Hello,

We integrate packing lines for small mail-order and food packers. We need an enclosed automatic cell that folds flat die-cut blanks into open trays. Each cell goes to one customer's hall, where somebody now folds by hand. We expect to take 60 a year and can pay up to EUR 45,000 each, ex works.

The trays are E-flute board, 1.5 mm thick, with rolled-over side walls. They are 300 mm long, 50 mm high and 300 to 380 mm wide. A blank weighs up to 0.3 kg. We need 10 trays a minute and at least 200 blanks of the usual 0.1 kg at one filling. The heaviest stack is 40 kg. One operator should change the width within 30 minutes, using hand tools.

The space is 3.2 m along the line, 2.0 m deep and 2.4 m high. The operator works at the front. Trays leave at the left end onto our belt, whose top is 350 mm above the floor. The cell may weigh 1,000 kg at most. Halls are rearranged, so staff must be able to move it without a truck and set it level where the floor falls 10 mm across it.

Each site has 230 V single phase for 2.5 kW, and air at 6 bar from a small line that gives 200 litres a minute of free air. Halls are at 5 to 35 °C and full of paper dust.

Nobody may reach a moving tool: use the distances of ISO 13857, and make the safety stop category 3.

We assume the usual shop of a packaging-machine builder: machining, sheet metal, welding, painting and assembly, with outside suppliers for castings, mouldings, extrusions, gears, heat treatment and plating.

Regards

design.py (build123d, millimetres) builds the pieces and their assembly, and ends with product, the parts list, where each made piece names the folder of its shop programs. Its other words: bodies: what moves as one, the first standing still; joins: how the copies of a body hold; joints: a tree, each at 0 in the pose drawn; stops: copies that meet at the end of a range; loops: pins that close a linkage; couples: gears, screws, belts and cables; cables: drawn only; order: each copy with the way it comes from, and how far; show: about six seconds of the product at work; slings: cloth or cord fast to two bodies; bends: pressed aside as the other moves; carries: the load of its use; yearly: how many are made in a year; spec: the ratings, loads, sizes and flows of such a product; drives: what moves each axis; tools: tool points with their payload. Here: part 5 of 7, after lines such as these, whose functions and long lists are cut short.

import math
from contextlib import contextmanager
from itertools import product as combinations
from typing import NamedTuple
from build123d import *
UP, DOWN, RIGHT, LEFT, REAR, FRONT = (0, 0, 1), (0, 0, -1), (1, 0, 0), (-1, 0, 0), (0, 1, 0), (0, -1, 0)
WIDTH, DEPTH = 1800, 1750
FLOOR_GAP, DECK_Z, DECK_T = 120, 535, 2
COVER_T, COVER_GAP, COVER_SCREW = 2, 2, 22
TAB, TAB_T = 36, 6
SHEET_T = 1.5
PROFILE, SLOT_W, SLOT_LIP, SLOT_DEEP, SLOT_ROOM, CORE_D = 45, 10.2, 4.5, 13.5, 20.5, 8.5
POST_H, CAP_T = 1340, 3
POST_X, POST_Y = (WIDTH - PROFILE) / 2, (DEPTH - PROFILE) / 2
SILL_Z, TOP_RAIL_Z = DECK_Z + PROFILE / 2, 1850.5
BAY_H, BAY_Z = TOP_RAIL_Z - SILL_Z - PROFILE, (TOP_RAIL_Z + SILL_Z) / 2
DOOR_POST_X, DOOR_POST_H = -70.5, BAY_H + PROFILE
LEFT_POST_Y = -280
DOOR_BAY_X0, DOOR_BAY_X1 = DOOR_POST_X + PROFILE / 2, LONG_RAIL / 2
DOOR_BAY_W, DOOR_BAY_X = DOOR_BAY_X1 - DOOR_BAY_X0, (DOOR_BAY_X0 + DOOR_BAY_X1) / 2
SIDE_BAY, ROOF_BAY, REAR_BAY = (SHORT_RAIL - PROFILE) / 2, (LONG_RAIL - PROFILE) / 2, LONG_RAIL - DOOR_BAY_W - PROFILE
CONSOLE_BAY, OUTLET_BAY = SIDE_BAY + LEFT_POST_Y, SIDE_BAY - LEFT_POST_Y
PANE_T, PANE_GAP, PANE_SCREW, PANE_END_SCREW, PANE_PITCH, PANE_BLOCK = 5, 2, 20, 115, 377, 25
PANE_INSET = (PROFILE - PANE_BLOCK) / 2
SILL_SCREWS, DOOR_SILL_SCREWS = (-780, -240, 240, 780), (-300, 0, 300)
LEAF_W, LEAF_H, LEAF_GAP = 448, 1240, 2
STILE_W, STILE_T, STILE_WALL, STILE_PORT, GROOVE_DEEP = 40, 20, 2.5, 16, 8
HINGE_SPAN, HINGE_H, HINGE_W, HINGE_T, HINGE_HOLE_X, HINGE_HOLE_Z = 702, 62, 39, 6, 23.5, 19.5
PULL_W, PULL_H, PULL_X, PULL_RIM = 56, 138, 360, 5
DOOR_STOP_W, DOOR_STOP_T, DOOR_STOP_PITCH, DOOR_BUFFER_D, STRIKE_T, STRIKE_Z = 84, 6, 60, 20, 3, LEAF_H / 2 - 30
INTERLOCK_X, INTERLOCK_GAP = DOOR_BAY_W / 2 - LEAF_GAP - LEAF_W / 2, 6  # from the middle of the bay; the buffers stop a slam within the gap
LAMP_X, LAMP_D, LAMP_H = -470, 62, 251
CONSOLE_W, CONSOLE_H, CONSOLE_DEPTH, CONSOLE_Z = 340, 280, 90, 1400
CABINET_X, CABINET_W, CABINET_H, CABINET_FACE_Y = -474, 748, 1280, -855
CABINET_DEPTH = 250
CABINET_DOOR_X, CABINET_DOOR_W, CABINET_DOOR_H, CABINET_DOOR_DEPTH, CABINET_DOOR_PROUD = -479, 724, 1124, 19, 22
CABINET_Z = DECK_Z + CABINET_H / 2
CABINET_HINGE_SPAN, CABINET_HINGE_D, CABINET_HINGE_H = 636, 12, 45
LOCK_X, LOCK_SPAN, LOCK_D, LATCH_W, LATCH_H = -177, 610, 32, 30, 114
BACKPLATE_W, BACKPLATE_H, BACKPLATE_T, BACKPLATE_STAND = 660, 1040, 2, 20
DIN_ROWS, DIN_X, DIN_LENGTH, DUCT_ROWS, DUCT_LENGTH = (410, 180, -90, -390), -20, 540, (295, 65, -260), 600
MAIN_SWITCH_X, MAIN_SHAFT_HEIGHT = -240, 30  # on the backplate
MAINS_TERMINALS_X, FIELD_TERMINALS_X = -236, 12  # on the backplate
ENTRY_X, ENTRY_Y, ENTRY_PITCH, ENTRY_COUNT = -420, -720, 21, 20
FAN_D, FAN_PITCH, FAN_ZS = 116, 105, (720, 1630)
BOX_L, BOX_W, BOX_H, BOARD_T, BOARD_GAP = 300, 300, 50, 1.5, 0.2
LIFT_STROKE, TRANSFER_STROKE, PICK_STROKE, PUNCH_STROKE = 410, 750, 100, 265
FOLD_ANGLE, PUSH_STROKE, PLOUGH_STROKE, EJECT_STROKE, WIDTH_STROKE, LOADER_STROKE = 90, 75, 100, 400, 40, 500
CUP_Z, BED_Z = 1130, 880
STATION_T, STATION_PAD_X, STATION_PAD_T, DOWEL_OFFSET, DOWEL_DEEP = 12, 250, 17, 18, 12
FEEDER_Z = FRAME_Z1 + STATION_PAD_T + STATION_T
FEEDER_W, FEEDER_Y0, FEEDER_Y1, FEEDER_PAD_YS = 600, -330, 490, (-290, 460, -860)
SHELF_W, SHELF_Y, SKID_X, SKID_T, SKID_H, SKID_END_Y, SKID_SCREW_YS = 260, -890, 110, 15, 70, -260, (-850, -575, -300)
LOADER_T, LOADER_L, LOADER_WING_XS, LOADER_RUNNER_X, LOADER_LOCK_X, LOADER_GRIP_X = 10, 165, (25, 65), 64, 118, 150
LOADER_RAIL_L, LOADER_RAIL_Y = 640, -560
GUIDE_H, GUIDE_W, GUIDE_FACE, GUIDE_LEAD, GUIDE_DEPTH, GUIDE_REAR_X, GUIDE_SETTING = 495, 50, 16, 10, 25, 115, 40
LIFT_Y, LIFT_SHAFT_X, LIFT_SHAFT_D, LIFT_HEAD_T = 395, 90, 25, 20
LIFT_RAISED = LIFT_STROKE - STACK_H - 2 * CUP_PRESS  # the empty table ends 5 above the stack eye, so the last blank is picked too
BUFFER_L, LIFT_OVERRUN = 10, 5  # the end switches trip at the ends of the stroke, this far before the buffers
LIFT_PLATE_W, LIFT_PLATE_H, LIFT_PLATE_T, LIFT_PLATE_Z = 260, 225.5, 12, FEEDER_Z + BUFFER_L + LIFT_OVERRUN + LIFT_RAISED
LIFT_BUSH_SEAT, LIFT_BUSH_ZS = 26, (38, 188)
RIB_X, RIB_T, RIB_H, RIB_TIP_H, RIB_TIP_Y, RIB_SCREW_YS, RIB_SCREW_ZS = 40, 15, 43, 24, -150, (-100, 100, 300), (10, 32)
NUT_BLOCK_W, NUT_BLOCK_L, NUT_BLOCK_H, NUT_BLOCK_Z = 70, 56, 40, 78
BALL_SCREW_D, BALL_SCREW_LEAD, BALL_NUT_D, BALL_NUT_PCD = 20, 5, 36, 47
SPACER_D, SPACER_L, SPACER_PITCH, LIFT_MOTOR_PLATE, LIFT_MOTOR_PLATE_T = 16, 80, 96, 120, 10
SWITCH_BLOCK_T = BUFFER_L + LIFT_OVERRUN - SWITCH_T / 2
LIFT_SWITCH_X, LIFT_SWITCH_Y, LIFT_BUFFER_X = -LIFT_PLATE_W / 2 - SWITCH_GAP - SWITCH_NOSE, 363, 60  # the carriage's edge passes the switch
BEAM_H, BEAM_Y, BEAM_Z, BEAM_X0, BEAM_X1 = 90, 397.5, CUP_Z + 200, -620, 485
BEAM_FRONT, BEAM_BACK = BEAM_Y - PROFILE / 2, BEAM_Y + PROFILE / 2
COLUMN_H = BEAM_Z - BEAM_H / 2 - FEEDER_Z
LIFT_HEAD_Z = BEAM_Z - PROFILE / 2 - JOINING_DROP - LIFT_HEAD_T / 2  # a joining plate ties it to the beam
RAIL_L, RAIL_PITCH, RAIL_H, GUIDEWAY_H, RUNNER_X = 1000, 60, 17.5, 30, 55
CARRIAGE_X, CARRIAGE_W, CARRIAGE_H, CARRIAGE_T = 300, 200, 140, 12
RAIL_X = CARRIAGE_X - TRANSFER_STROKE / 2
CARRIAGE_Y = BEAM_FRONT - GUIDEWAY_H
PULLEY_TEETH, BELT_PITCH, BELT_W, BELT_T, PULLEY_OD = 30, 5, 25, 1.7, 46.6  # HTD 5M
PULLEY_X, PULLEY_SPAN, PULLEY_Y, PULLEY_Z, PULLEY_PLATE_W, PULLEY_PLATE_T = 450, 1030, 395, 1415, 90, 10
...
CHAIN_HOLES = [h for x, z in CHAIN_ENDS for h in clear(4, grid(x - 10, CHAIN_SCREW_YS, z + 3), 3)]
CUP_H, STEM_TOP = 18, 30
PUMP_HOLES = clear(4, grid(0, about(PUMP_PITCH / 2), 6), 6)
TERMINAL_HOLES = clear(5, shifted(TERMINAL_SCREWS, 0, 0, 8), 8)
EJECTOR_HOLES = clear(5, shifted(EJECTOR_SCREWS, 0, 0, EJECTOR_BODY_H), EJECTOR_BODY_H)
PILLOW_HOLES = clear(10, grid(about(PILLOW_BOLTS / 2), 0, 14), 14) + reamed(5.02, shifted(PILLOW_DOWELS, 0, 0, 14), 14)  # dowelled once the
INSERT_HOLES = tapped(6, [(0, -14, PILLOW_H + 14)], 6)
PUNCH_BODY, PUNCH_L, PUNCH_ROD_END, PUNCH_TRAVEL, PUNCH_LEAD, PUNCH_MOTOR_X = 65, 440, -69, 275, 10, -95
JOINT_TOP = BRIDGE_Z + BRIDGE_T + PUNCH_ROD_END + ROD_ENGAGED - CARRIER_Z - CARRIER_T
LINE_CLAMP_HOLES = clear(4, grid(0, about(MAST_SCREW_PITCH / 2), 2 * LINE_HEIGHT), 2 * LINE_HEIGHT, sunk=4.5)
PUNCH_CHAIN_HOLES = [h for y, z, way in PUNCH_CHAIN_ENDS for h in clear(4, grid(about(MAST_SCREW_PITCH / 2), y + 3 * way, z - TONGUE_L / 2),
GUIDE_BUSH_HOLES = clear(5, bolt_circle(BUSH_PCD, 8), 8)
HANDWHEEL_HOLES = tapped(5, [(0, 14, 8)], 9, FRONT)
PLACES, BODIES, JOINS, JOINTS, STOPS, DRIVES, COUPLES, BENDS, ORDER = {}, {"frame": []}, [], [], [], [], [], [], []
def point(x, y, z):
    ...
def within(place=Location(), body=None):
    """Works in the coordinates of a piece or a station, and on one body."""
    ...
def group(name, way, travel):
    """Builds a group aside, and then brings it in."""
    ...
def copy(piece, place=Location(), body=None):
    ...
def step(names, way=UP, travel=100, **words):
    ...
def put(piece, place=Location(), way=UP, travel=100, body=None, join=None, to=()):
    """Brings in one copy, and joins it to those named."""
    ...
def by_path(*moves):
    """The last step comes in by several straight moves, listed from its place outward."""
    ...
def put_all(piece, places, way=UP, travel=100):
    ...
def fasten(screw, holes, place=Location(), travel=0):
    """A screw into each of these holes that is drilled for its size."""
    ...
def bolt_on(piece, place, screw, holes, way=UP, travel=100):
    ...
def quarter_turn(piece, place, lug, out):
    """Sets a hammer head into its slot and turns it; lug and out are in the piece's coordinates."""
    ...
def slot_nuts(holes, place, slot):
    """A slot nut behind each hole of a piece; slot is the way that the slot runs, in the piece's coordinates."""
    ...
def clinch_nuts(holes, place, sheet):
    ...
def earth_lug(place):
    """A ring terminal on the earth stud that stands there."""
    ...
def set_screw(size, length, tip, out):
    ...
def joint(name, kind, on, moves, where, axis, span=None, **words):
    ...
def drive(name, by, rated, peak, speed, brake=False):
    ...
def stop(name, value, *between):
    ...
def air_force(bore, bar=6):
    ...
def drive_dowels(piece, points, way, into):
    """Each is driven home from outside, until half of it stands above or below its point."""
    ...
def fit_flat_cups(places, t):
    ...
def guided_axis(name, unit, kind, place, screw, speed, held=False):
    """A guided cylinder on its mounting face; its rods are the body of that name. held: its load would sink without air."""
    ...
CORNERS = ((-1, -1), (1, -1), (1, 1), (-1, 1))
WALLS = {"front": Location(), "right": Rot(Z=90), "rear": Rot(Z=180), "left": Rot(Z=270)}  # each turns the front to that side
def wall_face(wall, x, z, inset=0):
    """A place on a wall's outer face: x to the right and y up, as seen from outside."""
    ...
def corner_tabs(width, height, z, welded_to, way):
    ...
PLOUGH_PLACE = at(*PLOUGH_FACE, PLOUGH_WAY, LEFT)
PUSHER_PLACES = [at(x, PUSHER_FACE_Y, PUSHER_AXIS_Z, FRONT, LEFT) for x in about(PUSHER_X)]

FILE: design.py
def build_width_slide(side):
    """One side of the former, drawn as the rear one: ledge, roller, two pushers and a plough on a hand-set slide."""
    slide, wheel, roller = f"{side} width", f"{side} handwheel", f"{side} roller"
    rail_z, table = FORMER_TOP + RISER_H, Pos(Z=SLIDE_TOP - SLIDE_T)
    for x in about(SLIDE_RAIL_X):
        put("Rail riser", at(x, SLIDE_RAIL_Y, FORMER_TOP, UP, REAR))
    fasten("Cap screw M8x25", RISER_BOLTS, Pos(Z=FORMER_TOP - STATION_T))
    for x in about(SLIDE_RAIL_X):
        bolt_on("Slide rail", at(x, SLIDE_RAIL_Y, rail_z, UP, REAR), "Cap screw M5x20", SLIDE_RAIL_HOLES)
        put("Slide block", at(x, SLIDE_RUNNER_Y, rail_z, UP, REAR), FRONT, 120, slide)
    with within(body=slide):
        with group(slide, UP, 350):
            put("Slide table", table)
            nut = put("Width nut", Pos(0, WIDTH_NUT_Y, 0), DOWN)
            fasten("Cap screw M5x16", WIDTH_NUT_BOLTS, table)
            with within(body=wheel):
                screw = put("Width screw", at(0, WIDTH_NUT_Y, 0, REAR), REAR, 130)
                washer = bolt_on("Stop washer", at(0, WIDTH_NUT_Y, 0, FRONT), "Cap screw M6x12", clear(6, [(0, 0, 2)], 2), FRONT, 150)
                collar = put("Thrust collar", at(0, WIDTH_NUT_Y + WIDTH_THREAD_L, 0, REAR), REAR, 60, join="clamp", to=screw)
            put("Plough stand", Pos(Z=SLIDE_TOP))
            fasten("Cap screw M6x20", PLOUGH_STAND_BOLTS, table)
            guided_axis(f"{side} plough", PLOUGH_CYLINDER, "Plough", PLOUGH_PLACE, "Cap screw M6x55", 400, held=True)
            with within(PLOUGH_PLACE, f"{side} plough"):
                bolt_on("Plough", Location(), "Cap screw M6x16", PLOUGH_HOLES, UP, 20)
            for hand, way in (("Left", RIGHT), ("Right", LEFT)):
                arm = at(-way[0] * (SLIDE_W / 2 + ROLLER_ARM_T), 0, 0, way, REAR if hand == "Left" else FRONT)
                bearing = at(-way[0] * (SLIDE_W / 2 + ROLLER_BEARING_W), ROLLER_Y, ROLLER_Z, way)
                with group(f"{side} {hand.lower()} roller arm", -Vector(way), 40):
                    seat = put(f"{hand} roller arm", arm)
                    inner, outer = step([copy("Roller bearing inner", bearing, roller), copy("Roller bearing outer", bearing)], way, 30)
                if hand == "Left":
                    put("Ledge", Location(), DOWN)
                fasten("Cap screw M6x25", ROLLER_ARM_BOLTS if hand == "Left" else RIGHT_ROLLER_ARM_HOLES, arm)
                if hand == "Left":
                    barrel = put("Roller", at(0, ROLLER_Y, ROLLER_Z, RIGHT), RIGHT, 330, roller)
                JOINS.extend([[outer, seat, "press"], [inner, barrel, "press"]])
            bolt_on("Side guide", Pos(0, SIDE_GUIDE_Y, SIDE_GUIDE_SEAT), "Cap screw M5x12", SIDE_GUIDE_HOLES)
        fasten("Cap screw M5x12", SLIDE_RUNNER_BOLTS, table)
        for k, x in enumerate(about(PUSHER_X)):
            pusher = f"{side} pusher {k + 1}"
            guided_axis(pusher, PUSH_CYLINDER, "Push", PUSHER_PLACES[k], "Cap screw M5x45", 400)
            with within(body=pusher):
                place = Pos(x, PUSHER_FACE_Y, PUSHER_Z)
                put("Pusher", place)
                by_path((0, -110, 0), (0, 0, 250))
                fasten("Cap screw M5x12", PUSHER_HOLES, place)
                by_path((0, -14, 0), (0, 0, 250))
    with group(f"{side} screw block", REAR, 60):
        bearing = put("Width block", Pos(0, WIDTH_BLOCK_Y, 0))
        put("Screw bush", at(0, WIDTH_BLOCK_Y, 0, REAR), FRONT, 30, join="press", to=bearing)
    fasten("Cap screw M8x25", WIDTH_BLOCK_BOLTS, Pos(Z=FORMER_TOP - STATION_T))
    lock = put("Lock screw", Pos(0, WIDTH_BLOCK_Y + WIDTH_BLOCK_T - 5, WIDTH_JOURNAL / 2), UP, 40)
    with within(at(0, WIDTH_BLOCK_Y + WIDTH_BLOCK_T + 0.3, 0, REAR, LEFT), wheel):
        put("Handwheel", Location(), UP, 50)
        with within(at(0, 0, HANDWHEEL_HOLES[0].at[2], REAR)):
            set_screw(5, 8, (0, 0, WIDTH_JOURNAL_R), UP)
    turns = WIDTH_STROKE / PITCH[WIDTH_SCREW_D]
    joint(wheel, "hinge", "frame", wheel, (0, WIDTH_BLOCK_Y, 0), FRONT, (0, 360 * turns), holds_by=[lock, screw])
    joint(slide, "slide", "frame", slide, (0, SLIDE_RUNNER_Y, rail_z), REAR, (0, WIDTH_STROKE))
    joint(roller, "hinge", slide, roller, (0, ROLLER_Y, ROLLER_Z), RIGHT)
    COUPLES.append({"follows": slide, "drive": wheel, "ratio": PITCH[WIDTH_SCREW_D] / 360, "between": [nut, screw]})
    stop(wheel, 0, nut, washer)
    stop(wheel, 360 * turns, nut, collar)


def build_folding_shaft(name, side):
    """side is -1 for the left shaft, whose crank points down, and 1 for the right one, whose crank points up."""
    x, lean = side * SHAFT_X, math.sqrt(0.5)
    flat, inward, face = (side * lean, 0, -lean), (-side, 0, 0), (0, side, 0)
    with group(name, UP, 250), within(body=name):
        put("Folding shaft", at(x, 0, SHAFT_Z, flat, REAR))
        for end in (-1, 1):
            iron = at(x, end * (BOX_W - IRON_T) / 2 - side * IRON_T / 2, SHAFT_Z, face, inward)
            put("Folding iron", iron, (0, end, 0), 400)
            set_screw(8, 12, (x + flat[0] * (SHAFT_D / 2 - SHAFT_FLAT), end * (BOX_W - IRON_T) / 2, SHAFT_Z + flat[2] * (SHAFT_D / 2 - SHAFT_FLAT)), flat)
            bolt_on("Ear finger", iron * Pos(Z=IRON_T if end == side else -FINGER_T), "Cap screw M5x16", FINGER_HOLES if end == side else reverse(FINGER_HOLES), (0, end, 0), 30)
            with within(Pos(x, end * PILLOW_Y, SHAFT_Z - PILLOW_H)):
                step([copy("Pillow block", body="frame"), copy("Pillow insert")], (0, end, 0), 80)
                set_screw(6, 5, (0, INSERT_HOLES[0].at[1], PILLOW_H + SHAFT_D / 2), UP)
        put("Crank", at(x, CRANK_Y, SHAFT_Z, FRONT, (lean, 0, side * lean)), FRONT, 40)
        set_screw(8, 12, (x + flat[0] * (SHAFT_D / 2 - SHAFT_FLAT), CRANK_Y - CRANK_T / 2, SHAFT_Z + flat[2] * (SHAFT_D / 2 - SHAFT_FLAT)), flat)
    for y in about(PILLOW_Y):
        fasten("Cap screw M10x30", PILLOW_HOLES, Pos(x, y, SHAFT_Z - PILLOW_H))
        drive_dowels("Small dowel", shifted(PILLOW_DOWELS, x, y, SHAFT_Z - PILLOW_H), UP, f"Bearing stand-{STAND_POINTS.index((x, y, 0)) + 1}")


LOOPS = []


def build_fold_drive():
    pins = [(side * SHAFT_X + CRANK_THROW, LINK_Y, SHAFT_Z + side * CRANK_THROW) for side in (-1, 1)]
    with group("fold link", FRONT, 30), within(body="fold link"):
        link = put("Fold link", at(*pins[0], FRONT))
        for pin in pins:
            put("Link bush", at(*pin, FRONT), REAR, 20, join="press", to=link)
    for (x, y, z), body in zip(pins, ("left folding shaft", "right folding shaft")):
        put("Crank pin", at(x, y + 1 - CRANK_PIN[1], z, FRONT), FRONT, 40, body)
    put("Pivot post", at(SHAFT_X, -PILLOW_Y - STAND_T / 2, FOLD_CYLINDER_Z, FRONT), FRONT, 60)
    fasten("Cap screw M8x45", STAND_HOLES, Pos(SHAFT_X, -PILLOW_Y, FORMER_TOP))
    pivot, eye = (SHAFT_X, FOLD_CYLINDER_Y, FOLD_CYLINDER_Z), (FOLD_ROD_X, FOLD_CYLINDER_Y, FOLD_CYLINDER_Z)
    with group("fold cylinder", FRONT, 60):
        parts = step([copy("Fold cylinder", at(*pivot, FRONT, LEFT), "fold cylinder"), copy("Fold rod", at(*pivot, FRONT, LEFT), "fold rod")])
        put("Rod end", at(*eye, FRONT, LEFT), LEFT, 40, "fold rod")
    for (x, y, z), body in ((pivot, "frame"), (eye, "fold link")):
        put("Cylinder pin", at(x, y - CYLINDER_PIN[1] / 2, z, FRONT), FRONT, 50, body)
    joint("fold", "hinge", "frame", "left folding shaft", (-SHAFT_X, 0, SHAFT_Z), REAR, (0, FOLD_ANGLE))
    joint("counter fold", "hinge", "frame", "right folding shaft", (SHAFT_X, 0, SHAFT_Z), FRONT)
    joint("fold link", "hinge", "left folding shaft", "fold link", pins[0], REAR)
    joint("fold cylinder", "hinge", "frame", "fold cylinder", pivot, REAR)
    joint("fold rod", "slide", "fold cylinder", "fold rod", eye, LEFT, (0, 2 * CRANK_THROW + 1))
    LOOPS.extend([{"between": ["fold link", "right folding shaft"], "at": point(*pins[1]), "axis": list(REAR)},
                  {"between": ["fold rod", "fold link"], "at": point(*eye), "axis": list(REAR)}])
    drive("fold", parts, round(air_force(32) * CRANK_R / 1000), round(air_force(32, 8) * CRANK_R / 1000), 300)  # at mid-stroke; 0.7 of it at the ends


def fit_mast(piece, place, clamps, turn=0):
    put(piece, place)
    with within(place):
        for x in clamps:
            bolt_on("Line clamp", Pos(x, 0, MAST_T) * Rot(Z=turn), "Cap screw M4x16", LINE_CLAMP_HOLES, UP, 30)


def build_punch(posts):
    top, carrier = BRIDGE_Z + BRIDGE_T, Pos(Z=CARRIER_Z)
    with group("bridge", UP, 300):
        put("Bridge", Pos(Z=BRIDGE_Z))
        parts = step([copy("Punch cylinder", Pos(Z=top)), copy("Punch rod", Pos(Z=top), "punch")])
        fasten("Cap screw M8x40", PUNCH_BOLTS, Pos(Z=BRIDGE_Z))
        for y in about(GUIDE_ROD_Y):
            bolt_on("Guide bush", Pos(0, y, top), "Cap screw M5x20", GUIDE_BUSH_HOLES)
        bolt_on("Valve terminal", PUNCH_TERMINAL, "Cap screw M5x20", TERMINAL_HOLES)
        bolt_on("Photo eye", BLANK_EYE, "Cap screw M3x16", EYE_HOLES, LEFT)
        fit_mast("Chain post", at(MAST_X, CHAIN_POST_Y - MAST_T, top, REAR, UP), [CHAIN_POST_CLAMP], 180)
        fasten("Cap screw M5x35", CHAIN_POST_BOLTS, Pos(Z=BRIDGE_Z))
        put("Jam nut", carrier * Pos(Z=CARRIER_T + JOINT_TOP), DOWN, 40, "punch")  # drawn down on the floating joint once the mandrel's height is set
        with within(body="punch"), group("mandrel", DOWN, MAST_L + 30):
            put("Mandrel carrier", carrier)
            put_all("Guide rod", [carrier * Pos(0, y, CARRIER_T - GUIDE_ROD_SOCKET) for y in about(GUIDE_ROD_Y)])
            fasten("Cap screw M8x25", CARRIER_BOLTS, carrier)
            put("Floating joint", carrier * Pos(Z=CARRIER_T))
            bolt_on("Vacuum pump", MANDREL_PUMP, "Cap screw M4x12", PUMP_HOLES)
            fit_mast("Line mast", carrier * at(MAST_X, MAST_Y + MAST_T, CARRIER_T, FRONT, UP), MAST_CLAMPS)
            fasten("Cap screw M5x25", MAST_BOLTS, carrier)
            for side, turn in SIDES.items():
                with within(turn * Pos(Z=MANDREL_Z)):
                    with group(f"{side} mandrel", DOWN, 60):
                        put("Mandrel")
                        fit_flat_cups([Pos(x, y, MANDREL_CUP_Z) for x, y, _ in MANDREL_CUPS], MANDREL_FLOOR - MANDREL_CUP_Z)
                    put_all("Washer M8", [Pos(x, y, MANDREL_FLOOR + CARRIER_T) for x, y, _ in MANDREL_SCREWS], UP, 20)
                    put_all("Cap screw M8x35", [Pos(x, y, MANDREL_FLOOR + CARRIER_T + WASHER[8][2]) for x, y, _ in MANDREL_SCREWS], UP, 60)
        put("Punch chain", Pos(X=MAST_X), UP, 200)
        fasten("Cap screw M4x10", PUNCH_CHAIN_HOLES[2:], Pos(X=MAST_X))
        with within(body="punch"):
            fasten("Cap screw M4x10", PUNCH_CHAIN_HOLES[:2], Pos(X=MAST_X))
    for post_name, (x, y, _) in zip(posts, POST_DOWELS):
        drive_dowels("Dowel", [(x, y, BRIDGE_Z)], UP, post_name)
    fasten("Cap screw M12x45", BRIDGE_BOLTS, Pos(Z=BRIDGE_Z))
    joint("punch", "slide", "frame", "punch", (0, 0, top), DOWN, (0, PUNCH_STROKE))
    thrust = 0.85 * 2 * math.pi / PUNCH_LEAD * 1000  # N for each N m of the motor
    drive("punch", parts, round(2.4 * thrust), round(7.2 * thrust), 500, brake=True)

def build_gate():
    bracket = Pos(GATE_BRACKET_X, 0, FORMER_TOP - STATION_T) * Rot(Y=180)
    with group("gate", DOWN, 120):
        put("Gate bracket", bracket)
        guided_axis("gate", PUSH_CYLINDER, "Push", GATE_PLACE, "Cap screw M5x45", 400)
        with within(body="gate"):
            bolt_on("Gate", Rot(Z=180) * Pos(END_GUIDE_X, 0, GATE_Z), "Cap screw M5x12", GATE_HOLES, UP, 60)
    fasten("Cap screw M6x16", GATE_BRACKET_BOLTS, bracket)


PUNCH_TERMINAL = Pos(PUNCH_TERMINAL_X, PUNCH_TERMINAL_Y, BRIDGE_Z + BRIDGE_T) * Rot(Z=180)
SIDE_TERMINAL = Pos(TERMINAL_X, TERMINAL_Y, FORMER_TOP) * Rot(Z=180)
BLANK_EYE = at(-BRIDGE_W / 2, BLANK_EYE_Y, BRIDGE_Z + 18, LEFT, UP)
EXIT_EYE = at(EXIT_EYE_X, BED_RAIL_FACE, FORMER_TOP + BED_RAIL_H - 22, REAR, DOWN)
GATE_PLACE = at(GATE_CYLINDER_X, 0, GATE_Z, UP, REAR)
MANDREL_PUMP = Pos(CARRIER_PUMP_X, 0, CARRIER_Z + CARRIER_T) * Rot(Z=180)
BED_PUMP = at(BED_PUMP_X, BED_RAIL_FACE, BED_SCREW_Z, REAR, UP)
SIDES = {"front": Rot(Z=180), "rear": Location()}


def build_former():
    base = Pos(Z=FORMER_TOP - STATION_T)
    with group("former", UP, 100):
        put("Former plate", base)
        parts = step([copy("Eject cylinder", Pos(Z=FORMER_TOP)), copy("Eject carriage", Pos(EJECTOR_X, 0, FORMER_TOP), "eject")])
        fasten("Cap screw M5x50", EJECTOR_HOLES, Pos(Z=FORMER_TOP))
        joint("eject", "slide", "frame", "eject", (EJECTOR_X, 0, FORMER_TOP + 20), LEFT, (0, EJECT_STROKE))
        drive("eject", parts, air_force(25), air_force(25, 8), 600)
        put_all("Bed rail", [Pos(BED_RAIL_X, y, FORMER_TOP) for y in about(BED_RAIL_Y)])
        fasten("Cap screw M6x25", BED_RAIL_BOLTS, base)
        bolt_on("Photo eye", EXIT_EYE, "Cap screw M3x16", EYE_HOLES)
        bolt_on("Vacuum pump", BED_PUMP, "Cap screw M4x16", PUMP_HOLES)
        build_gate()
        for side, turn in SIDES.items():
            with within(turn):
                with within(Pos(0, BED_RAIL_FACE, BED_CUP_Z) * Rot(Y=180)):
                    with group(f"{side} bed cups", DOWN, 100):
                        put("Cup bracket")
                        fit_flat_cups([Pos(x, BED_CUP_Y - BED_RAIL_FACE) for x in about(BED_CUP_X)], CUP_BRACKET_T)
                    fasten("Cap screw M5x16", CUP_BRACKET_BOLTS)
                build_width_slide(side)
                bolt_on("Valve terminal", SIDE_TERMINAL, "Cap screw M5x20", TERMINAL_HOLES)
        bolt_on("Bed", Pos(Z=-BED_T), "Countersunk screw M4x12", BED_SCREWS, UP, 300)
        with within(body="eject"):
            bolt_on("Paddle", Pos(PADDLE_FACE_X, 0, PADDLE_FOOT_Z), "Cap screw M5x12", PADDLE_HOLES, UP, 300)
        put_all("End post", [Pos(*h.at[:2], FORMER_TOP) for h in END_POST_BOLTS])
        fasten("Cap screw M6x25", END_POST_BOLTS, base)
        for turn in (180, 0):
            bolt_on("End guide", Rot(Z=turn) * Pos(END_GUIDE_X, 0, END_GUIDE_Z), "Cap screw M6x16", END_GUIDE_SCREWS)
        for x, y, _ in STAND_POINTS:
            drive_dowels("Dowel", shifted(STAND_DOWELS, x, y, FORMER_TOP), DOWN, put("Bearing stand", Pos(x, y, FORMER_TOP), UP, 200))
        fasten("Cap screw M10x30", STAND_BOLTS, base)
        build_folding_shaft("left folding shaft", -1)
        build_folding_shaft("right folding shaft", 1)
        build_fold_drive()
        posts = put_all("Bridge post", [Pos(x, y, FORMER_TOP) for x, y, _ in BRIDGE_POST_POINTS], UP, 350)[::3]
        for post_name, (x, y, _) in zip(posts, POST_DOWELS):
            drive_dowels("Dowel", [(x, y, FORMER_TOP)], DOWN, post_name)
        fasten("Cap screw M12x35", BRIDGE_POST_BOLTS, base)
        build_punch(posts)
    fasten("Cap screw M10x25", FORMER_BOLTS, base)


SWITCH_BLOCKS = [Pos(LIFT_SWITCH_X, LIFT_SWITCH_Y, FEEDER_Z), at(LIFT_SWITCH_X, LIFT_SWITCH_Y, LIFT_HEAD_Z, DOWN)]
LIFT_SWITCHES = [place * Pos(Z=SWITCH_BLOCK_T) for place in SWITCH_BLOCKS]
STACK_EYE = Pos(Z=FEEDER_Z) * GUIDE_PLACES[2] * at(*GUIDE_EYE, FRONT)
JUNCTION = Pos(JUNCTION_X, JUNCTION_Y, FEEDER_Z)
GEARMOTOR = Pos(0, LIFT_Y, FEEDER_Z - STATION_T - SPACER_L - LIFT_MOTOR_PLATE_T)


def build_lift():
    base, under = Pos(Z=FEEDER_Z - STATION_T), Pos(0, LIFT_Y, FEEDER_Z - STATION_T)
    carriage = at(0, LIFT_Y - LIFT_BUSH_SEAT, LIFT_PLATE_Z, FRONT)
    step([copy("Screw support", under), copy("Screw support rings", under, "lift screw")], DOWN)
    fasten("Cap screw M5x25", SUPPORT_HOLES, under)
    put_all("Motor spacer", [Pos(*h.at[:2], FEEDER_Z - STATION_T - SPACER_L) for h in SPACER_BOLTS], DOWN)
    fasten("Cap screw M6x25", SPACER_BOLTS, base)
    put("Switch block", SWITCH_BLOCKS[0])
    bolt_on("Proximity switch", LIFT_SWITCHES[0], "Cap screw M6x30", SWITCH_HOLES)
    put_all("Rubber buffer", [Pos(x, LIFT_SWITCH_Y, FEEDER_Z) for x in about(LIFT_BUFFER_X)])
    put_all("Lift shaft", [Pos(x, LIFT_Y, FEEDER_Z) for x in about(LIFT_SHAFT_X)])
    fasten("Cap screw M10x30", LIFT_SHAFT_BOLTS, base)
    with group("lift carriage", UP, 750), within(body="lift"):
        put("Lift carriage", carriage)
        put_all("Lift rib", [at(x - RIB_T / 2, 0, LIFT_PLATE_Z, RIGHT) for x in about(RIB_X)], FRONT)
        fasten("Cap screw M8x30", RIB_BOLTS, carriage)
        put_all("Lift bush", [at(x, LIFT_Y - LIFT_BUSH_SEAT, LIFT_PLATE_Z + z, REAR) for x in about(LIFT_SHAFT_X) for z in LIFT_BUSH_ZS], REAR)
        seat = Pos(0, LIFT_Y, LIFT_PLATE_Z + NUT_BLOCK_Z)
        put("Nut block", seat, REAR)
        fasten("Cap screw M8x25", LIFT_BUSH_BOLTS + NUT_BLOCK_BOLTS, carriage)
        nut, screw = step([copy("Ball nut", seat), copy("Ball screw", Pos(0, LIFT_Y, BALL_SCREW_Z), "lift screw")], DOWN, 320)
        fasten("Cap screw M6x20", BALL_NUT_HOLES, seat)
        bolt_on("Lift table", Pos(Z=LIFT_PLATE_Z + RIB_H), "Countersunk screw M6x20", LIFT_TABLE_HOLES, FRONT)
    head = bolt_on("Lift head", Pos(0, LIFT_Y, LIFT_HEAD_Z), "Cap screw M10x40", LIFT_HEAD_HOLES)
    put_all("Rubber buffer", [at(x, LIFT_SWITCH_Y, LIFT_HEAD_Z, DOWN) for x in about(LIFT_BUFFER_X)], DOWN, 40)
    seat = Pos(0, LIFT_Y, BALL_SCREW_Z + BALL_SCREW_L)
    inner, outer = step([copy("Lift bearing inner", seat, "lift screw"), copy("Lift bearing outer", seat)], UP, 30)
    put("Switch block", SWITCH_BLOCKS[1], LEFT)
    bolt_on("Proximity switch", LIFT_SWITCHES[1], "Cap screw M6x30", SWITCH_HOLES, LEFT)
    coupling = put("Lift coupling", GEARMOTOR * Pos(Z=GEARMOTOR_SHAFT - 19), DOWN, 60, "lift screw", "clamp", screw)
    with group("lift motor", DOWN, 60):
        put("Lift motor plate", GEARMOTOR)
        parts = step([copy("Lift gearmotor", GEARMOTOR), copy("Lift gearmotor shaft", GEARMOTOR, "lift screw")], DOWN, 60)
        fasten("Cap screw M6x20", LIFT_MOTOR_SCREWS, GEARMOTOR)
    fasten("Cap screw M6x20", LIFT_MOTOR_PLATE_BOLTS, GEARMOTOR)
    JOINS.extend([[inner, screw, "press"], [outer, head, "press"], [coupling, parts[1], "clamp"]])
    for k, place in enumerate(GUIDE_PLACES):
        with within(Pos(Z=FEEDER_Z) * place):
            with group(f"magazine guide {k + 1}", RIGHT, 20):
                put("Guide foot")
                put("Magazine guide")
                fasten("Cap screw M8x25", GUIDE_FOOT_HOLES)
                BENDS.append([bolt_on("Separator", Pos(Z=GUIDE_H), "Cap screw M4x8", SEPARATOR_HOLES), "Blank stack-1"])
            put_all("Washer M8", [Pos(*p) for p in GUIDE_CLAMPS], UP, 20)
            put_all("Cap screw M8x25", [Pos(x, y, z + WASHER[8][2]) for x, y, z in GUIDE_CLAMPS], UP, 55)
    bolt_on("Photo eye", STACK_EYE, "Cap screw M3x16", EYE_HOLES)
    bolt_on("Junction box", JUNCTION, "Cap screw M4x16", JUNCTION_HOLES)
    joint("lift", "slide", "frame", "lift", (0, LIFT_Y, LIFT_PLATE_Z), UP, (-LIFT_RAISED - LIFT_OVERRUN, LIFT_STROKE - LIFT_RAISED + LIFT_OVERRUN))  # from buffer to buffer
    joint("lift screw", "hinge", "frame", "lift screw", (0, LIFT_Y, BALL_SCREW_Z), DOWN)
    COUPLES.append({"follows": "lift screw", "drive": "lift", "ratio": 360 / BALL_SCREW_LEAD, "between": [screw, nut], "unit": True})
    drive("lift", parts, 1000, 2900, 30, brake=True)


SERVO = at(PULLEY_X, BEAM_BACK + PULLEY_PLATE_T + REDUCER_L, PULLEY_Z, FRONT)
TRANSFER_SWITCHES = [at(CARRIAGE_X + FLAG_X + x, BEAM_Y, BEAM_Z - BEAM_H / 2, DOWN, FRONT) for x in (-TRANSFER_STROKE - LIMIT_OFFSET, -HOME_OFFSET, LIMIT_OFFSET)]  # limit, home, limit
PICK_PLACE = at(PICK_X, 0, PICK_FACE_Z, DOWN, REAR)
PICK_TERMINAL = at(CARRIAGE_X - ARM_T / 2, PICK_TERMINAL_Y, BEAM_Z, LEFT, DOWN)
PUMPS = [Pos(PICK_X - 15, side * PUMP_Y, PICK_FACE_Z) * Rot(Z=90 - 90 * side) for side in (-1, 1)]


def build_transfer():
    put_all("Column", [at(x, BEAM_Y, FEEDER_Z + COLUMN_H / 2, RIGHT, UP) for x in about(STATION_PAD_X)])
    fasten("Cap screw M10x35", COLUMN_BOLTS, Pos(Z=FEEDER_Z - STATION_T))
    levels = about(PROFILE / 2, BEAM_Z)
    with group("beam", UP, 100):
        put("Beam", Pos((BEAM_X0 + BEAM_X1) / 2, BEAM_Y, BEAM_Z))
        put_all("Nut bar", [at(RAIL_X, BEAM_FRONT + SLOT_LIP + NUT_BAR_T, z, FRONT) for z in levels], RIGHT, 1100)
        for z in levels:
            bolt_on("Transfer rail", at(RAIL_X, BEAM_FRONT, z, FRONT), "Cap screw M5x20", TRANSFER_RAIL_HOLES, FRONT)
        with within(body="transfer"):
            for x in about(RUNNER_X, CARRIAGE_X):
                put_all("Transfer block", [at(x, BEAM_FRONT, z, FRONT) for z in levels], RIGHT, 300)
        for way in (LEFT, RIGHT):
            place = at(RAIL_X - way[0] * BUFFER_X, BEAM_FRONT, BEAM_Z, FRONT, way)
            slot_nuts(BUFFER_BLOCK_BOLTS, place, RIGHT)
            bolt_on("Buffer block", place, "Cap screw M6x30", BUFFER_BLOCK_BOLTS, FRONT, 60)
            put("Shock absorber", place * at(*DAMPER_SEAT, LEFT), -Vector(way), 70)
        for place in TRANSFER_SWITCHES:
            slot_nuts(SWITCH_HOLES, place, REAR)
            bolt_on("Proximity switch", place, "Cap screw M6x20", SWITCH_HOLES, DOWN)
    for x in row(3, STATION_PAD_X):  # the middle one holds the head of the lift
        place = at(x, BEAM_BACK, levels[0], REAR, LEFT)
        slot_nuts(JOINING_PLATE_HOLES[:2], place, RIGHT)
        slot_nuts(JOINING_PLATE_HOLES[2:] if x else [], place, REAR)
        bolt_on("Joining plate", place, "Cap screw M6x16", JOINING_PLATE_HOLES, REAR)

    place, reducer = at(PULLEY_X, BEAM_BACK, PULLEY_Z, REAR, LEFT), SERVO * Pos(Z=REDUCER_L)
    slot_nuts(PULLEY_PLATE_BOLTS, place, RIGHT)
    with group("transfer drive", REAR, 100):
        put("Servo plate", place)
        _, output, sun = step([copy("Reducer case", reducer), copy("Reducer output", reducer, "drive pulley"), copy("Reducer input", reducer, "servo rotor")], REAR)
        fasten("Cap screw M6x20", REDUCER_BOLTS, place)
        parts = step([copy("Servo motor", SERVO), copy("Servo rotor", SERVO, "servo rotor")], REAR)
        fasten("Cap screw M5x20", SERVO_HOLES, SERVO)
        with within(body="drive pulley"):
            pulley = put("Drive pulley", at(PULLEY_X, BEAM_BACK - 1, PULLEY_Z, FRONT), FRONT, 60)
            set_screw(5, 8, (PULLEY_X, BEAM_BACK - 1 - PULLEY_HUB / 2, PULLEY_Z + OUTPUT_D / 2), UP)
    fasten("Cap screw M6x20", PULLEY_PLATE_BOLTS, place)
    JOINS.append([sun, parts[1], "clamp"])
    place, axle = at(PULLEY_X - PULLEY_SPAN, BEAM_BACK, PULLEY_Z, REAR, LEFT), at(PULLEY_X - PULLEY_SPAN, BEAM_BACK, PULLEY_Z, FRONT)
    slot_nuts(PULLEY_PLATE_BOLTS, place, RIGHT)
    bolt_on("Idler plate", place, "Cap screw M6x20", PULLEY_PLATE_BOLTS, REAR)  # slides in the slots to tension the belt
    _, idler = step([copy("Idler axle", axle), copy("Idler pulley", axle, "idler")], FRONT, 60)
    put("Nyloc nut M10", place * Pos(Z=PULLEY_PLATE_T), REAR, 30)

    carriage, arm_top = at(CARRIAGE_X, CARRIAGE_Y, BEAM_Z, FRONT), Pos(CARRIAGE_X, PULLEY_Y, BELT_Z)
    with within(body="transfer"):
        with group("carriage", FRONT, 100):
            put("Carriage", carriage)
            put("Pick arm", at(CARRIAGE_X - ARM_T / 2, 0, BEAM_Z, RIGHT), FRONT)
            fasten("Cap screw M8x30", ARM_BOLTS, carriage)
            put("Belt arm", Pos(CARRIAGE_X, CARRIAGE_Y, BELT_Z - BELT_ARM_T), REAR)
            fasten("Cap screw M5x20", BELT_ARM_BOLTS, carriage)
            put("Switch flag", Pos(CARRIAGE_X + FLAG_X, CARRIAGE_Y, BEAM_Z + FLAG_Z - FLAG_H / 2), REAR)
            fasten("Cap screw M4x20", FLAG_BOLTS, carriage)
            guided_axis("pick", PICK_CYLINDER, "Pick", PICK_PLACE, "Cap screw M6x55", 400, held=True)
            bolt_on("Valve terminal", PICK_TERMINAL, "Cap screw M5x20", TERMINAL_HOLES, LEFT)
            with within(body="pick"):
                with group("fork", DOWN, 60):
                    put("Cup fork", Pos(Z=FORK_Z + FORK_T))
                    put_all("Fork arm", [Pos(0, y, FORK_Z) for y in about(FORK_ARM_Y)], DOWN)
                    fasten("Cap screw M6x16", FORK_ARM_BOLTS, Pos(Z=FORK_Z + FORK_T))
                    put_all("Cup stem", [Pos(x, y, FORK_Z) for x, y, _ in CUP_POINTS], DOWN)
                    put_all("Cup nut", [Pos(x, y, FORK_Z + FORK_T) for x, y, _ in CUP_POINTS])
                    put_all("Suction cup", [Pos(x, y, CUP_Z + CUP_H) for x, y, _ in CUP_POINTS], DOWN)
                    for pump in PUMPS:
                        bolt_on("Vacuum pump", pump, "Cap screw M4x12", PUMP_HOLES)
                fasten("Cap screw M6x16", FORK_BOLTS, Pos(Z=FORK_Z + FORK_T))
        fasten("Cap screw M5x12", RUNNER_BOLTS, carriage)
        belt, = step([copy("Timing belt", at(PULLEY_X, PULLEY_Y, PULLEY_Z, FRONT), "frame")], in_place="wound")
        clamp = put("Belt clamp", arm_top)
        by_path((0, 0, 15), (0, -90, 0))
        fasten("Cap screw M5x20", BELT_CLAMP_HOLES, arm_top)
        bolt_on("Chain arm", Pos(CARRIAGE_X + CHAIN_ARM_X, ARM_ROOT_Y - CHAIN_ARM_T, CHAIN_Z + 2 * CHAIN_R - CHAIN_ARM_T), "Cap screw M5x12", CHAIN_ARM_BOLTS)
    place = Pos(CHAIN_TRAY_X0, BEAM_BACK, CHAIN_Z - CHAIN_TRAY_T)
    slot_nuts(CHAIN_TRAY_BOLTS, place, RIGHT)
    with group("chain tray", REAR, 100):
        clinch_nuts(CHAIN_TRAY_HOLES, place, put("Chain tray", place))
    fasten("Cap screw M6x12", CHAIN_TRAY_BOLTS, place)
    put("Drag chain", Pos(0, CHAIN_Y, CHAIN_Z), UP, 200)
    fasten("Cap screw M4x8", CHAIN_HOLES[:2], Pos(0, CHAIN_Y, CHAIN_Z))
    with within(body="transfer"):
        fasten("Cap screw M4x8", CHAIN_HOLES[2:], Pos(0, CHAIN_Y, CHAIN_Z))

    lead = PULLEY_TEETH * BELT_PITCH
    JOINTS.insert(0, {"name": "transfer", "type": "slide", "on": "frame", "moves": "transfer", "at": point(CARRIAGE_X, BEAM_FRONT, BEAM_Z), "axis": list(LEFT), "range": [0, TRANSFER_STROKE]})
    for name, x in (("drive pulley", PULLEY_X), ("servo rotor", PULLEY_X), ("idler", PULLEY_X - PULLEY_SPAN)):
        joint(name, "hinge", "frame", name, (x, PULLEY_Y, PULLEY_Z), REAR)
    # the clamp is no wheel: it grips the belt's straight run, and the first ratio is in degrees a mm
    COUPLES.extend([{"follows": "drive pulley", "drive": "transfer", "ratio": 360 / lead, "between": [pulley, clamp], "belt": belt},
                    {"follows": "idler", "drive": "drive pulley", "between": [idler, pulley], "belt": belt},
                    {"follows": "servo rotor", "drive": "drive pulley", "ratio": REDUCER_RATIO, "between": [sun, output], "unit": True}])
    pull = REDUCER_RATIO * 0.92 * 2 * math.pi / lead * 1000  # N for each N m of the motor
    drive("transfer", parts, round(2.4 * pull), round(7.2 * pull), 1500, brake=True)


LOADER_RAIL = at(0, LOADER_RAIL_Y, FEEDER_Z, UP, REAR)
LOADER = at(0, LOADER_Y, FEEDER_Z + GUIDEWAY_H, UP, FRONT)


def build_feeder():
    base = Pos(Z=FEEDER_Z - STATION_T)
    with group("feeder", UP, 400):
        put("Feeder plate", base)
        rail = bolt_on("Loader rail", LOADER_RAIL, "Cap screw M5x20", LOADER_RAIL_HOLES)
        put("Loader block", LOADER * Pos(LOADER_RUNNER_X, 0, -GUIDEWAY_H), REAR, 130, "loader")
        put_all("Skid", [at(x, 0, FEEDER_Z, UP, REAR) for x in about(SKID_X)])
        fasten("Cap screw M6x25", SKID_BOLTS, base)
        stops = [put_all("Cap screw M6x12", [at(side * (SKID_X - SKID_T / 2), y, FEEDER_Z + GUIDEWAY_H + LOADER_T / 2, (-side, 0, 0)) for y in LOADER_STOP_YS], (-side, 0, 0), 40)
                 for side in (-1, 1)]
        build_lift()
        build_transfer()
    for y in FEEDER_PAD_YS:
        fasten("Cap screw M10x25", [h for h in FEEDER_BOLTS if h.at[1] == y], base)
        by_path((0, 0, 45), (0, math.copysign(400, y), 0))
    return rail, stops[0]


def fit_loader(rail, stops):
    with within(LOADER, "loader"):
        with group("loader", UP, 60):
            loader = put("Loader")
            put("Loader guide", Pos(Z=LOADER_T))
            fasten("Cap screw M8x25", LOADER_GUIDE_BOLTS)
            put("Loader grip", Pos(LOADER_GRIP_X, 0, LOADER_T))
            lock = put("Lock screw", Pos(LOADER_LOCK_X, 0, RAIL_H - GUIDEWAY_H), UP, 100)
        fasten("Cap screw M5x16", LOADER_RUNNER_BOLTS)
        joint("loader", "slide", "frame", "loader", (LOADER_RUNNER_X, 0, 0), RIGHT, (0, LOADER_STROKE), holds_by=[lock, rail])
    for value, screw in zip((0, LOADER_STROKE), stops):
        stop("loader", value, loader, screw)


def member(piece, place, holes):
    """A profile with a joining screw started in each tapped end."""
    name = put(piece, place)
    with within(place):
        for h in holes:
            if h.kind == "tap":
                put("Button screw M10x25", at(*(Vector(h.at) - Vector(h.along) * SLOT_LIP), -Vector(h.along)), -Vector(h.along), 40)
    return name


def upright(wall, x, z=BAY_Z):
    return WALLS[wall] * at(x, -(POST_Y if wall in ("front", "rear") else POST_X), z, LEFT, UP)


def level(wall, z, x=0):
    return WALLS[wall] * Pos(x, -(POST_Y if wall in ("front", "rear") else POST_X), z)


POSTS, RAILS, BUFFERS = {}, {}, {}


def fit_door_gear(wall):
    for name, place in INTERLOCKS[wall].items():
        with within(place):
            slot_nuts(INTERLOCK_HOLES, Location(), RIGHT)
            bolt_on("Interlock switch", Location(), "Cap screw M6x20", INTERLOCK_HOLES)
    for z, along, leaves in ((SILL_Z, LEFT, reversed(LEAVES[wall])), (TOP_RAIL_Z, RIGHT, LEAVES[wall])):
        with within(WALLS[wall] * at(DOOR_BAY_X, PROFILE - DEPTH / 2, z, REAR, along)):
            slot_nuts(DOOR_STOP_BOLTS, Location(), RIGHT)
            bolt_on("Door stop", Location(), "Cap screw M6x16", DOOR_STOP_BOLTS)
            for name, buffer in zip(leaves, put_all("Door buffer", [at(*p, DOWN) for p in DOOR_BUFFERS], DOWN, 60)):
                BUFFERS.setdefault(name, []).append(buffer)


def earth_guard():
    with within(GUARD_EARTH):
        quarter_turn("Slot nut", Location(), (0, 0, 0), UP)
        lug = CONTACT_WASHER[2]
        for piece, z in (("Contact washer", 0), ("Ring terminal", lug), ("Washer M6", lug + 1), ("Cap screw M6x16", lug + 1 + WASHER[6][2])):
            put(piece, Pos(Z=z), travel=40)

def build_guard():
    """The heads of the joining screws slide along the slots, and are tightened through the key holes."""
    with group("guard", UP, 1400):
        RAILS["roof"] = member("Roof rail", at(0, 0, TOP_RAIL_Z, UP, REAR), ROOF_RAIL_HOLES)
        with group("front wall", RIGHT, 900):
            RAILS["front", 1] = member("Front rail", level("front", TOP_RAIL_Z), FRONT_RAIL_HOLES)
            with group("door post", LEFT, 900):
                POSTS["front"] = member("Door post", upright("front", DOOR_POST_X, DECK_Z + DOOR_POST_H / 2), DOOR_POST_HOLES)
            put("Cable bush", at(LAMP_WIRE_X, -POST_Y, TOP_RAIL_Z - PROFILE / 2, DOWN), DOWN, 40, join="press", to=RAILS["front", 1])
            with group("door sill", DOWN, 60):
                RAILS["front", -1] = member("Door sill", level("front", SILL_Z, DOOR_BAY_X), DOOR_SILL_HOLES)
            earth_guard()
            fit_door_gear("front")
        for wall, way, piece, x in (("rear", LEFT, "Mid post", DOOR_POST_X), ("right", UP, "Mid post", 0), ("left", UP, "Wired post", -LEFT_POST_Y)):
            top, sill, holes = ("Rear rail", "Rear sill", REAR_RAIL_HOLES) if wall == "rear" else ("Side rail", "Side sill", SIDE_RAIL_HOLES)
            with group(f"{wall} wall", way, 1400):
                POSTS[wall] = member(piece, upright(wall, x), MID_POST_HOLES)
                for side, rail, z in ((1, top, TOP_RAIL_Z), (-1, sill, SILL_Z)):
                    with group(f"{wall} {'rail' if side > 0 else 'sill'}", RIGHT if wall == "rear" else REAR, 1200):
                        RAILS[wall, side] = member(rail, level(wall, z), holes)
                if wall == "rear":
                    fit_door_gear(wall)
            if wall == "rear":
                for corner in CORNERS:
                    POSTS[corner] = put("Corner post", at(corner[0] * POST_X, corner[1] * POST_Y, DECK_Z + POST_H / 2, LEFT, UP), UP, 1400)
    for wall, xs, x in (("front", DOOR_SILL_SCREWS, DOOR_BAY_X), *[(wall, SILL_SCREWS, 0) for wall in ("right", "rear", "left")]):
        fasten("Cap screw M6x45", sill_screws(xs), level(wall, SILL_Z, x))
    for sx, sy in CORNERS:
        put("Post cap", Pos(sx * POST_X, sy * POST_Y, DECK_Z + POST_H), join="press", to=POSTS[sx, sy])


def fit_rear_stop():
    put("Stop button", Pos(*REAR_STOP, PANE_T))
    put("Contact block", Pos(*REAR_STOP), DOWN)


def fit_main_handle():
    with within(Pos(*MAIN_HANDLE, PANE_T)):
        step([copy("Main switch plate"), copy("Main switch handle", body="main switch")], UP, 200)
        put("Lock nut", Pos(Z=-PANE_T - 5), DOWN, 200)
        joint("main switch", "hinge", "frame", "main switch", (0, 0, 0), UP, (0, 90))


PANES = [  # piece, wall, middle along it, width, the posts to its left and right, and what it carries
    ("Side pane", "right", -(SIDE_BAY + PROFILE) / 2, SIDE_BAY, (1, -1), "right", None),
    ("Side pane", "right", (SIDE_BAY + PROFILE) / 2, SIDE_BAY, "right", (1, 1), None),
    ("Rear pane", "rear", REAR_BAY_X, REAR_BAY, (1, 1), "rear", fit_rear_stop),
    ("Outlet pane", "left", -OUTLET_BAY_Y, OUTLET_BAY, (-1, 1), "left", None),
    ("Console pane", "left", -CONSOLE_BAY_Y, CONSOLE_BAY, "left", (-1, -1), fit_main_handle)]


def glaze(piece, place, width, holes, around, fittings=None):
    """around: the profiles to the left, to the right, below and above."""
    with within(place):
        for h in holes:
            x, y, _ = h.at
            edge = (x > 0) if abs(x) > width / 2 - PANE_SCREW - 1 else 2 + (y > 0)
            holder = quarter_turn("Pane block", Pos(x, y) * Rot(Z=(90, 270, 180, 0)[edge]), (0, PANE_SCREW, -PANE_BLOCK / 2), FRONT)
            JOINS.append([holder, around[edge], "clamp"])
        if fittings:
            with group(piece.lower(), UP, 200):
                put(piece)
                fittings()
        else:
            put(piece)
        fasten("Button screw M5x12", holes)


def strip(piece, wall, x, z, into, standing=False):
    with within(wall_face(wall, x, z) * Rot(Z=90 * standing)):
        put(piece, travel=30, join="snap", to=into)


def close_guard():
    for piece, wall, x, width, left, right, fittings in PANES:
        glaze(piece, wall_face(wall, x, BAY_Z, PANE_INSET), width, wall_screws(width), (POSTS[left], POSTS[right], RAILS[wall, -1], RAILS[wall, 1]), fittings)
    for doors, beside, far in (("rear", "left", "front"), ("front", "right", "rear")):  # each has its key holes over a pair of doors
        place = WALLS[doors] * Pos((ROOF_BAY + PROFILE) / 2, 0, TOP_RAIL_Z + PANE_BLOCK / 2)
        glaze("Roof pane", place, ROOF_BAY, ROOF_PANE_HOLES, (RAILS["roof"], RAILS[beside, 1], RAILS[doors, 1], RAILS[far, 1]))
    for k, wall in enumerate(WALLS):
        long = wall in ("front", "rear")
        for side, z in ((1, TOP_RAIL_Z), (-1, SILL_Z)):
            if (wall, side) == ("front", -1):
                strip("Sill strip", wall, DOOR_BAY_X, z, RAILS[wall, side])
            else:
                strip("Long strip" if long else "Side strip", wall, 0, z, RAILS[wall, side])
            if not (long and side > 0):
                strip("Post strip", wall, side * (POST_X if long else POST_Y), DECK_Z + POST_H / 2, POSTS[CORNERS[(k + (side > 0)) % 4]], True)
    strip("Mid post strip", "right", 0, BAY_Z, POSTS["right"], True)
    clear_of_hinges = (HINGE_SPAN + HINGE_H) / 2 + 1
    short, end = ("Short strip", DOOR_POST_END_STRIP), ("End strip", POST_END_STRIP)
    for wall, x, into, ends in (("front", DOOR_POST_X, POSTS["front"], (end, short)), ("front", POST_X, POSTS[1, -1], (end, end)),
                                ("rear", DOOR_POST_X, POSTS["rear"], (short, short)), ("rear", POST_X, POSTS[-1, 1], (end, end))):
        strip("Hinge strip", wall, x, BAY_Z, into, True)
        for side, (piece, length) in zip((-1, 1), ends):
            strip(piece, wall, x, BAY_Z + side * (clear_of_hinges + length / 2), into, True)
    lamp = Pos(LAMP_X, -POST_Y, TOP_RAIL_Z + PROFILE / 2)
    quarter_turn("Slot nut", lamp, (0, 0, 0), UP)
    put("Signal lamp", lamp)


LEAVES = {  # the rear pair, for setting the former and clearing jams
    wall: {f"{wall} left door": WALLS[wall] * at(DOOR_BAY_X0 + LEAF_GAP / 2, -DEPTH / 2 - HINGE_T, BAY_Z),
           f"{wall} right door": WALLS[wall] * at(DOOR_BAY_X1 - LEAF_GAP / 2, -DEPTH / 2 - HINGE_T, BAY_Z, DOWN, LEFT)} for wall in ("front", "rear")}
INTERLOCKS = {wall: {name: WALLS[wall] * at(DOOR_BAY_X + side * INTERLOCK_X, PROFILE - DEPTH / 2, TOP_RAIL_Z, REAR, LEFT)
                     for name, side in zip(pair, (-1, 1))} for wall, pair in LEAVES.items()}


def hang_glazed_door(name, place):
    """The right leaf is the left one, upside down."""
    edge, middle, y = LEAF_GAP / 2, (LEAF_GAP + LEAF_W) / 2, HINGE_T + STILE_T / 2
    with within(place):
        hinges = [Pos(Z=z) for z in about(HINGE_SPAN / 2)]
        for hinge in hinges:
            slot_nuts(POST_LEAF_HOLES, hinge, UP)
        with group(name, FRONT, 80), within(body=name):
            stile, meeting = at(edge, y, 0, FRONT, DOWN), at(edge + LEAF_W, y, 0, FRONT, UP)
            put("Hinge stile", stile)
            put_all("Door rail", [at(middle, y, side * LEAF_H / 2, FRONT, (-side, 0, 0)) for side in (-1, 1)], RIGHT)
            fasten("Cap screw M6x50", STILE_SCREWS, stile)
            glass = put("Door pane", at(middle, y + PANE_T / 2, 0, FRONT), RIGHT, 420)
            bolt_on("Meeting stile", meeting, "Cap screw M6x50", STILE_SCREWS, RIGHT)
            put("Door pull", at(edge + PULL_X, y - PANE_T / 2, 0, FRONT), FRONT, 40, join="snap", to=glass)
            up = 1 if "left" in name else -1
            strikes = [bolt_on("Strike", at(edge + LEAF_W - STILE_PORT, HINGE_T + STILE_T, up * z, REAR), "Countersunk screw M4x10", STRIKE_HOLES, REAR) for z in about(STRIKE_Z)]
            bolt_on("Interlock actuator", at(middle, HINGE_T + STILE_T, up * (LEAF_H / 2 - ACTUATOR_DROP), REAR), "Cap screw M4x16", ACTUATOR_HOLES, REAR)
            for hinge in hinges:
                leaves = step([copy("Hinge post leaf", hinge, "frame"), copy("Hinge door leaf", hinge)], FRONT)
                fasten("Countersunk screw M6x35", DOOR_LEAF_HOLES, hinge)
                put_all("Nyloc nut M6", [hinge * at(h.at[0], HINGE_T + STILE_T, h.at[2], REAR) for h in DOOR_LEAF_HOLES], REAR, 30)
        for hinge in hinges:
            fasten("Countersunk screw M6x16", POST_LEAF_HOLES, hinge)
        joint(name, "hinge", "frame", name, (0, 0, 0), DOWN, (0, 180))
    for pair in zip(strikes, BUFFERS[name]):
        stop(name, 0, *pair)
    stop(name, 180, *leaves)


BACKPLATE = at(CABINET_DOOR_X, BACKPLATE_Y, CABINET_Z, FRONT)  # on its face
GEAR = {  # piece, x, row
    "switch": ("Main switch", MAIN_SWITCH_X, 0), **{f"breaker {k + 1}": ("Circuit breaker", x, 0) for k, x in enumerate(row(4, 60, -70))},
    "supply": ("Power supply", 100, 0), "protector": ("Circuit protector", 180, 0),
    "relay": ("Safety relay", -200, 1), "plc": ("PLC", 0, 1), "module": ("Input module", 140, 1),
    "contactor 1": ("Contactor", -220, 2), "contactor 2": ("Contactor", -140, 2),
    "mains": ("Mains terminals", MAINS_TERMINALS_X, 3), "terminals": ("Terminal strip", FIELD_TERMINALS_X, 3)}
AMPLIFIERS = {"punch": ("Servo drive", PUNCH_DRIVE_X), "lift": ("Lift controller", LIFT_CONTROL_X), "transfer": ("Servo drive", SERVO_DRIVE_X)}
DOOR_EARTH = at(CABINET_DOOR_X - 260, CABINET_FACE_Y - CABINET_DOOR_PROUD + SHEET_T, CABINET_Z - 480, REAR)
CABINET_EARTH = Pos(CABINET_X - CABINET_W / 2 + 50, ENTRY_Y - 30, DECK_Z + CABINET_END_T)
FAN = [at(CABINET_X + CABINET_INNER_W / 2, CABINET_FACE_Y + CABINET_DEPTH / 2, z, LEFT) for z in FAN_ZS]


def build_cabinet():
    back, door_y = at(CABINET_X, CABINET_BACK_Y, CABINET_Z, FRONT), CABINET_FACE_Y - CABINET_DOOR_PROUD
    hinges = [Pos(CABINET_HINGE_X, CABINET_HINGE_Y, z) for z in about(CABINET_HINGE_SPAN / 2, CABINET_Z)]
    with group("cabinet", FRONT, 320):
        shell = put("Cabinet shell", back)
        for h in BACKPLATE_BOLTS:
            put("Weld standoff", BACKPLATE * Pos(*h.at[:2], -BACKPLATE_T - BACKPLATE_STAND), FRONT, 300, join="weld", to=shell)
        floor = put("Cabinet floor", Pos(CABINET_X, CABINET_FACE_Y, DECK_Z), DOWN, join="weld", to=shell)
        put("Earth stud", CABINET_EARTH, UP, 30, join="weld", to=floor)
        roof = put("Cabinet roof", Pos(CABINET_X, CABINET_FACE_Y, DECK_Z + CABINET_H - CABINET_END_T), join="weld", to=shell)
        front = put("Cabinet front", back * Pos(Z=CABINET_DEPTH - SHEET_T), FRONT, join="weld", to=[shell, floor, roof])
        pins = [put("Cabinet hinge pin", hinge, FRONT, join="weld", to=shell) for hinge in hinges]
        earth_lug(CABINET_EARTH)
        put("Small grommet", Pos(LAMP_WIRE_X, CABINET_FACE_Y + LAMP_ENTRY[1], DECK_Z + CABINET_H - CABINET_END_T), join="snap", to=roof)
        for piece, place in zip(("Filter fan", "Outlet filter"), FAN):
            put(piece, place, LEFT, 200)
            fasten("Cap screw M4x10", clear(4, [(*h.at[:2], -SHEET_T) for h in FAN_HOLES], SHEET_T, UP), place)
    fasten("Cap screw M8x16", CABINET_FLOOR_HOLES, Pos(CABINET_X, CABINET_FACE_Y, DECK_Z), 200)
    put("Entry plate", at(ENTRY_X, ENTRY_Y, DECK_Z + CABINET_END_T, UP, REAR), UP, 200, join="snap", to=floor)
    with within(BACKPLATE):
        with group("backplate", UP, 300):
            clinch_nuts(BACKPLATE_NUTS, Pos(Z=-BACKPLATE_T), put("Backplate", Pos(Z=-BACKPLATE_T)))
            rails = [bolt_on("Short DIN rail", Pos(SHORT_DIN_X, y), "Cap screw M4x6", SHORT_DIN_HOLES) if k == 2 else bolt_on("DIN rail", Pos(DIN_X, y), "Cap screw M4x6", DIN_HOLES)
                     for k, y in enumerate(DIN_ROWS)]
            for y in DUCT_ROWS:
                bolt_on("Wiring duct", Pos(0, y), "Cap screw M4x6", DUCT_HOLES)
            for piece, x, k in GEAR.values():
                put(piece, Pos(x, DIN_ROWS[k]), UP, 150, join="clamp", to=rails[k])
            for piece, x in AMPLIFIERS.values():
                bolt_on(piece, Pos(x, DIN_ROWS[2]), "Cap screw M4x8", DRIVE_HOLES, UP, 150)
        fasten("Cap screw M8x16", BACKPLATE_BOLTS, Pos(Z=-BACKPLATE_T))
    locks = {"upper lock": LOCK_SPAN / 2, "latch": 0, "lower lock": -LOCK_SPAN / 2}
    with within(body="cabinet door"):
        with group("cabinet door", FRONT, 60):
            door = put("Cabinet door", at(CABINET_DOOR_X, door_y, CABINET_Z, REAR))
            for hinge in hinges:
                put("Cabinet hinge socket", hinge, FRONT, join="weld", to=door)
            put("Earth stud", DOOR_EARTH, REAR, join="weld", to=door)
            earth_lug(DOOR_EARTH)
            seal = put("Door seal", at(CABINET_DOOR_X, door_y + SHEET_T, CABINET_Z, REAR), REAR, join="glue", to=door)
            for name, z in locks.items():
                case, spindle, cam = ("Latch case", "Latch lever", "Latch cam") if name == "latch" else ("Lock barrel", "Lock plug", "Lock cam")
                with within(at(LOCK_X, door_y, CABINET_Z + z, FRONT)):
                    step([copy(case), copy(spindle, body=name)] + ([copy("Latch button", Pos(0, -32, 5))] if name == "latch" else []), UP, 40)
                    put("Lock nut", Pos(Z=-SHEET_T - 5), DOWN, 40)
                    put(cam, Pos(Z=-LOCK_GRIP - 3), DOWN, 40, name)
                    joint(name, "hinge", "cabinet door", name, (0, 0, 0), UP, (0, 90))
        by_path((0, 0, CABINET_HINGE_H / 2), (-9, 0, 0), (0, -4.8, 0), (28, 0, 0), (0, -100, 0))
    put_all("Washer M4", [hinge * Pos(Z=CABINET_PIN_L) for hinge in hinges], UP, 20)
    put_all("Cap screw M4x10", [hinge * Pos(Z=CABINET_PIN_L + WASHER[4][2]) for hinge in hinges], UP, 30)
    joint("cabinet door", "hinge", "frame", "cabinet door", (CABINET_HINGE_X, CABINET_HINGE_Y, CABINET_Z), DOWN, (0, 180), after=dict.fromkeys(locks, 90))
    stop("cabinet door", 0, seal, front)
    stop("cabinet door", 180, door, pins[0])


CONSOLE = wall_face("left", -LEFT_POST_Y, CONSOLE_Z)
GUARD_EARTH = at(DOOR_BAY_X0 + 70, PROFILE - DEPTH / 2, SILL_Z, REAR, LEFT)


def fit_controls():
    with within(CONSOLE):
        slot_nuts(CONSOLE_BOLTS, Location(), REAR)
        with group("console case", UP, 60):
            case = put("Console case")
            corner_tabs(CONSOLE_INNER_W, CONSOLE_INNER_H, CONSOLE_DEPTH - TAB_T, lambda side: case, UP)
        fasten("Cap screw M6x12", CONSOLE_BOLTS)
        put("Cable bush", Pos(Z=SHEET_T), join="press", to=POSTS["left"])
        with within(Pos(Z=CONSOLE_DEPTH)):
            with group("console panel", UP, 80):
                panel = put("Console panel")
                put("Touch screen", Pos(0, SCREEN_Y, COVER_T), join="clamp", to=panel)
                put_all("Push button", [Pos(x, BUTTON_Y, COVER_T) for x in BUTTON_XS[:3]])
                put("Stop button", Pos(BUTTON_XS[3], BUTTON_Y, COVER_T))
                put_all("Contact block", [Pos(x, BUTTON_Y) for x in BUTTON_XS], DOWN)
            fasten("Button screw M5x8", CONSOLE_PANEL_HOLES)
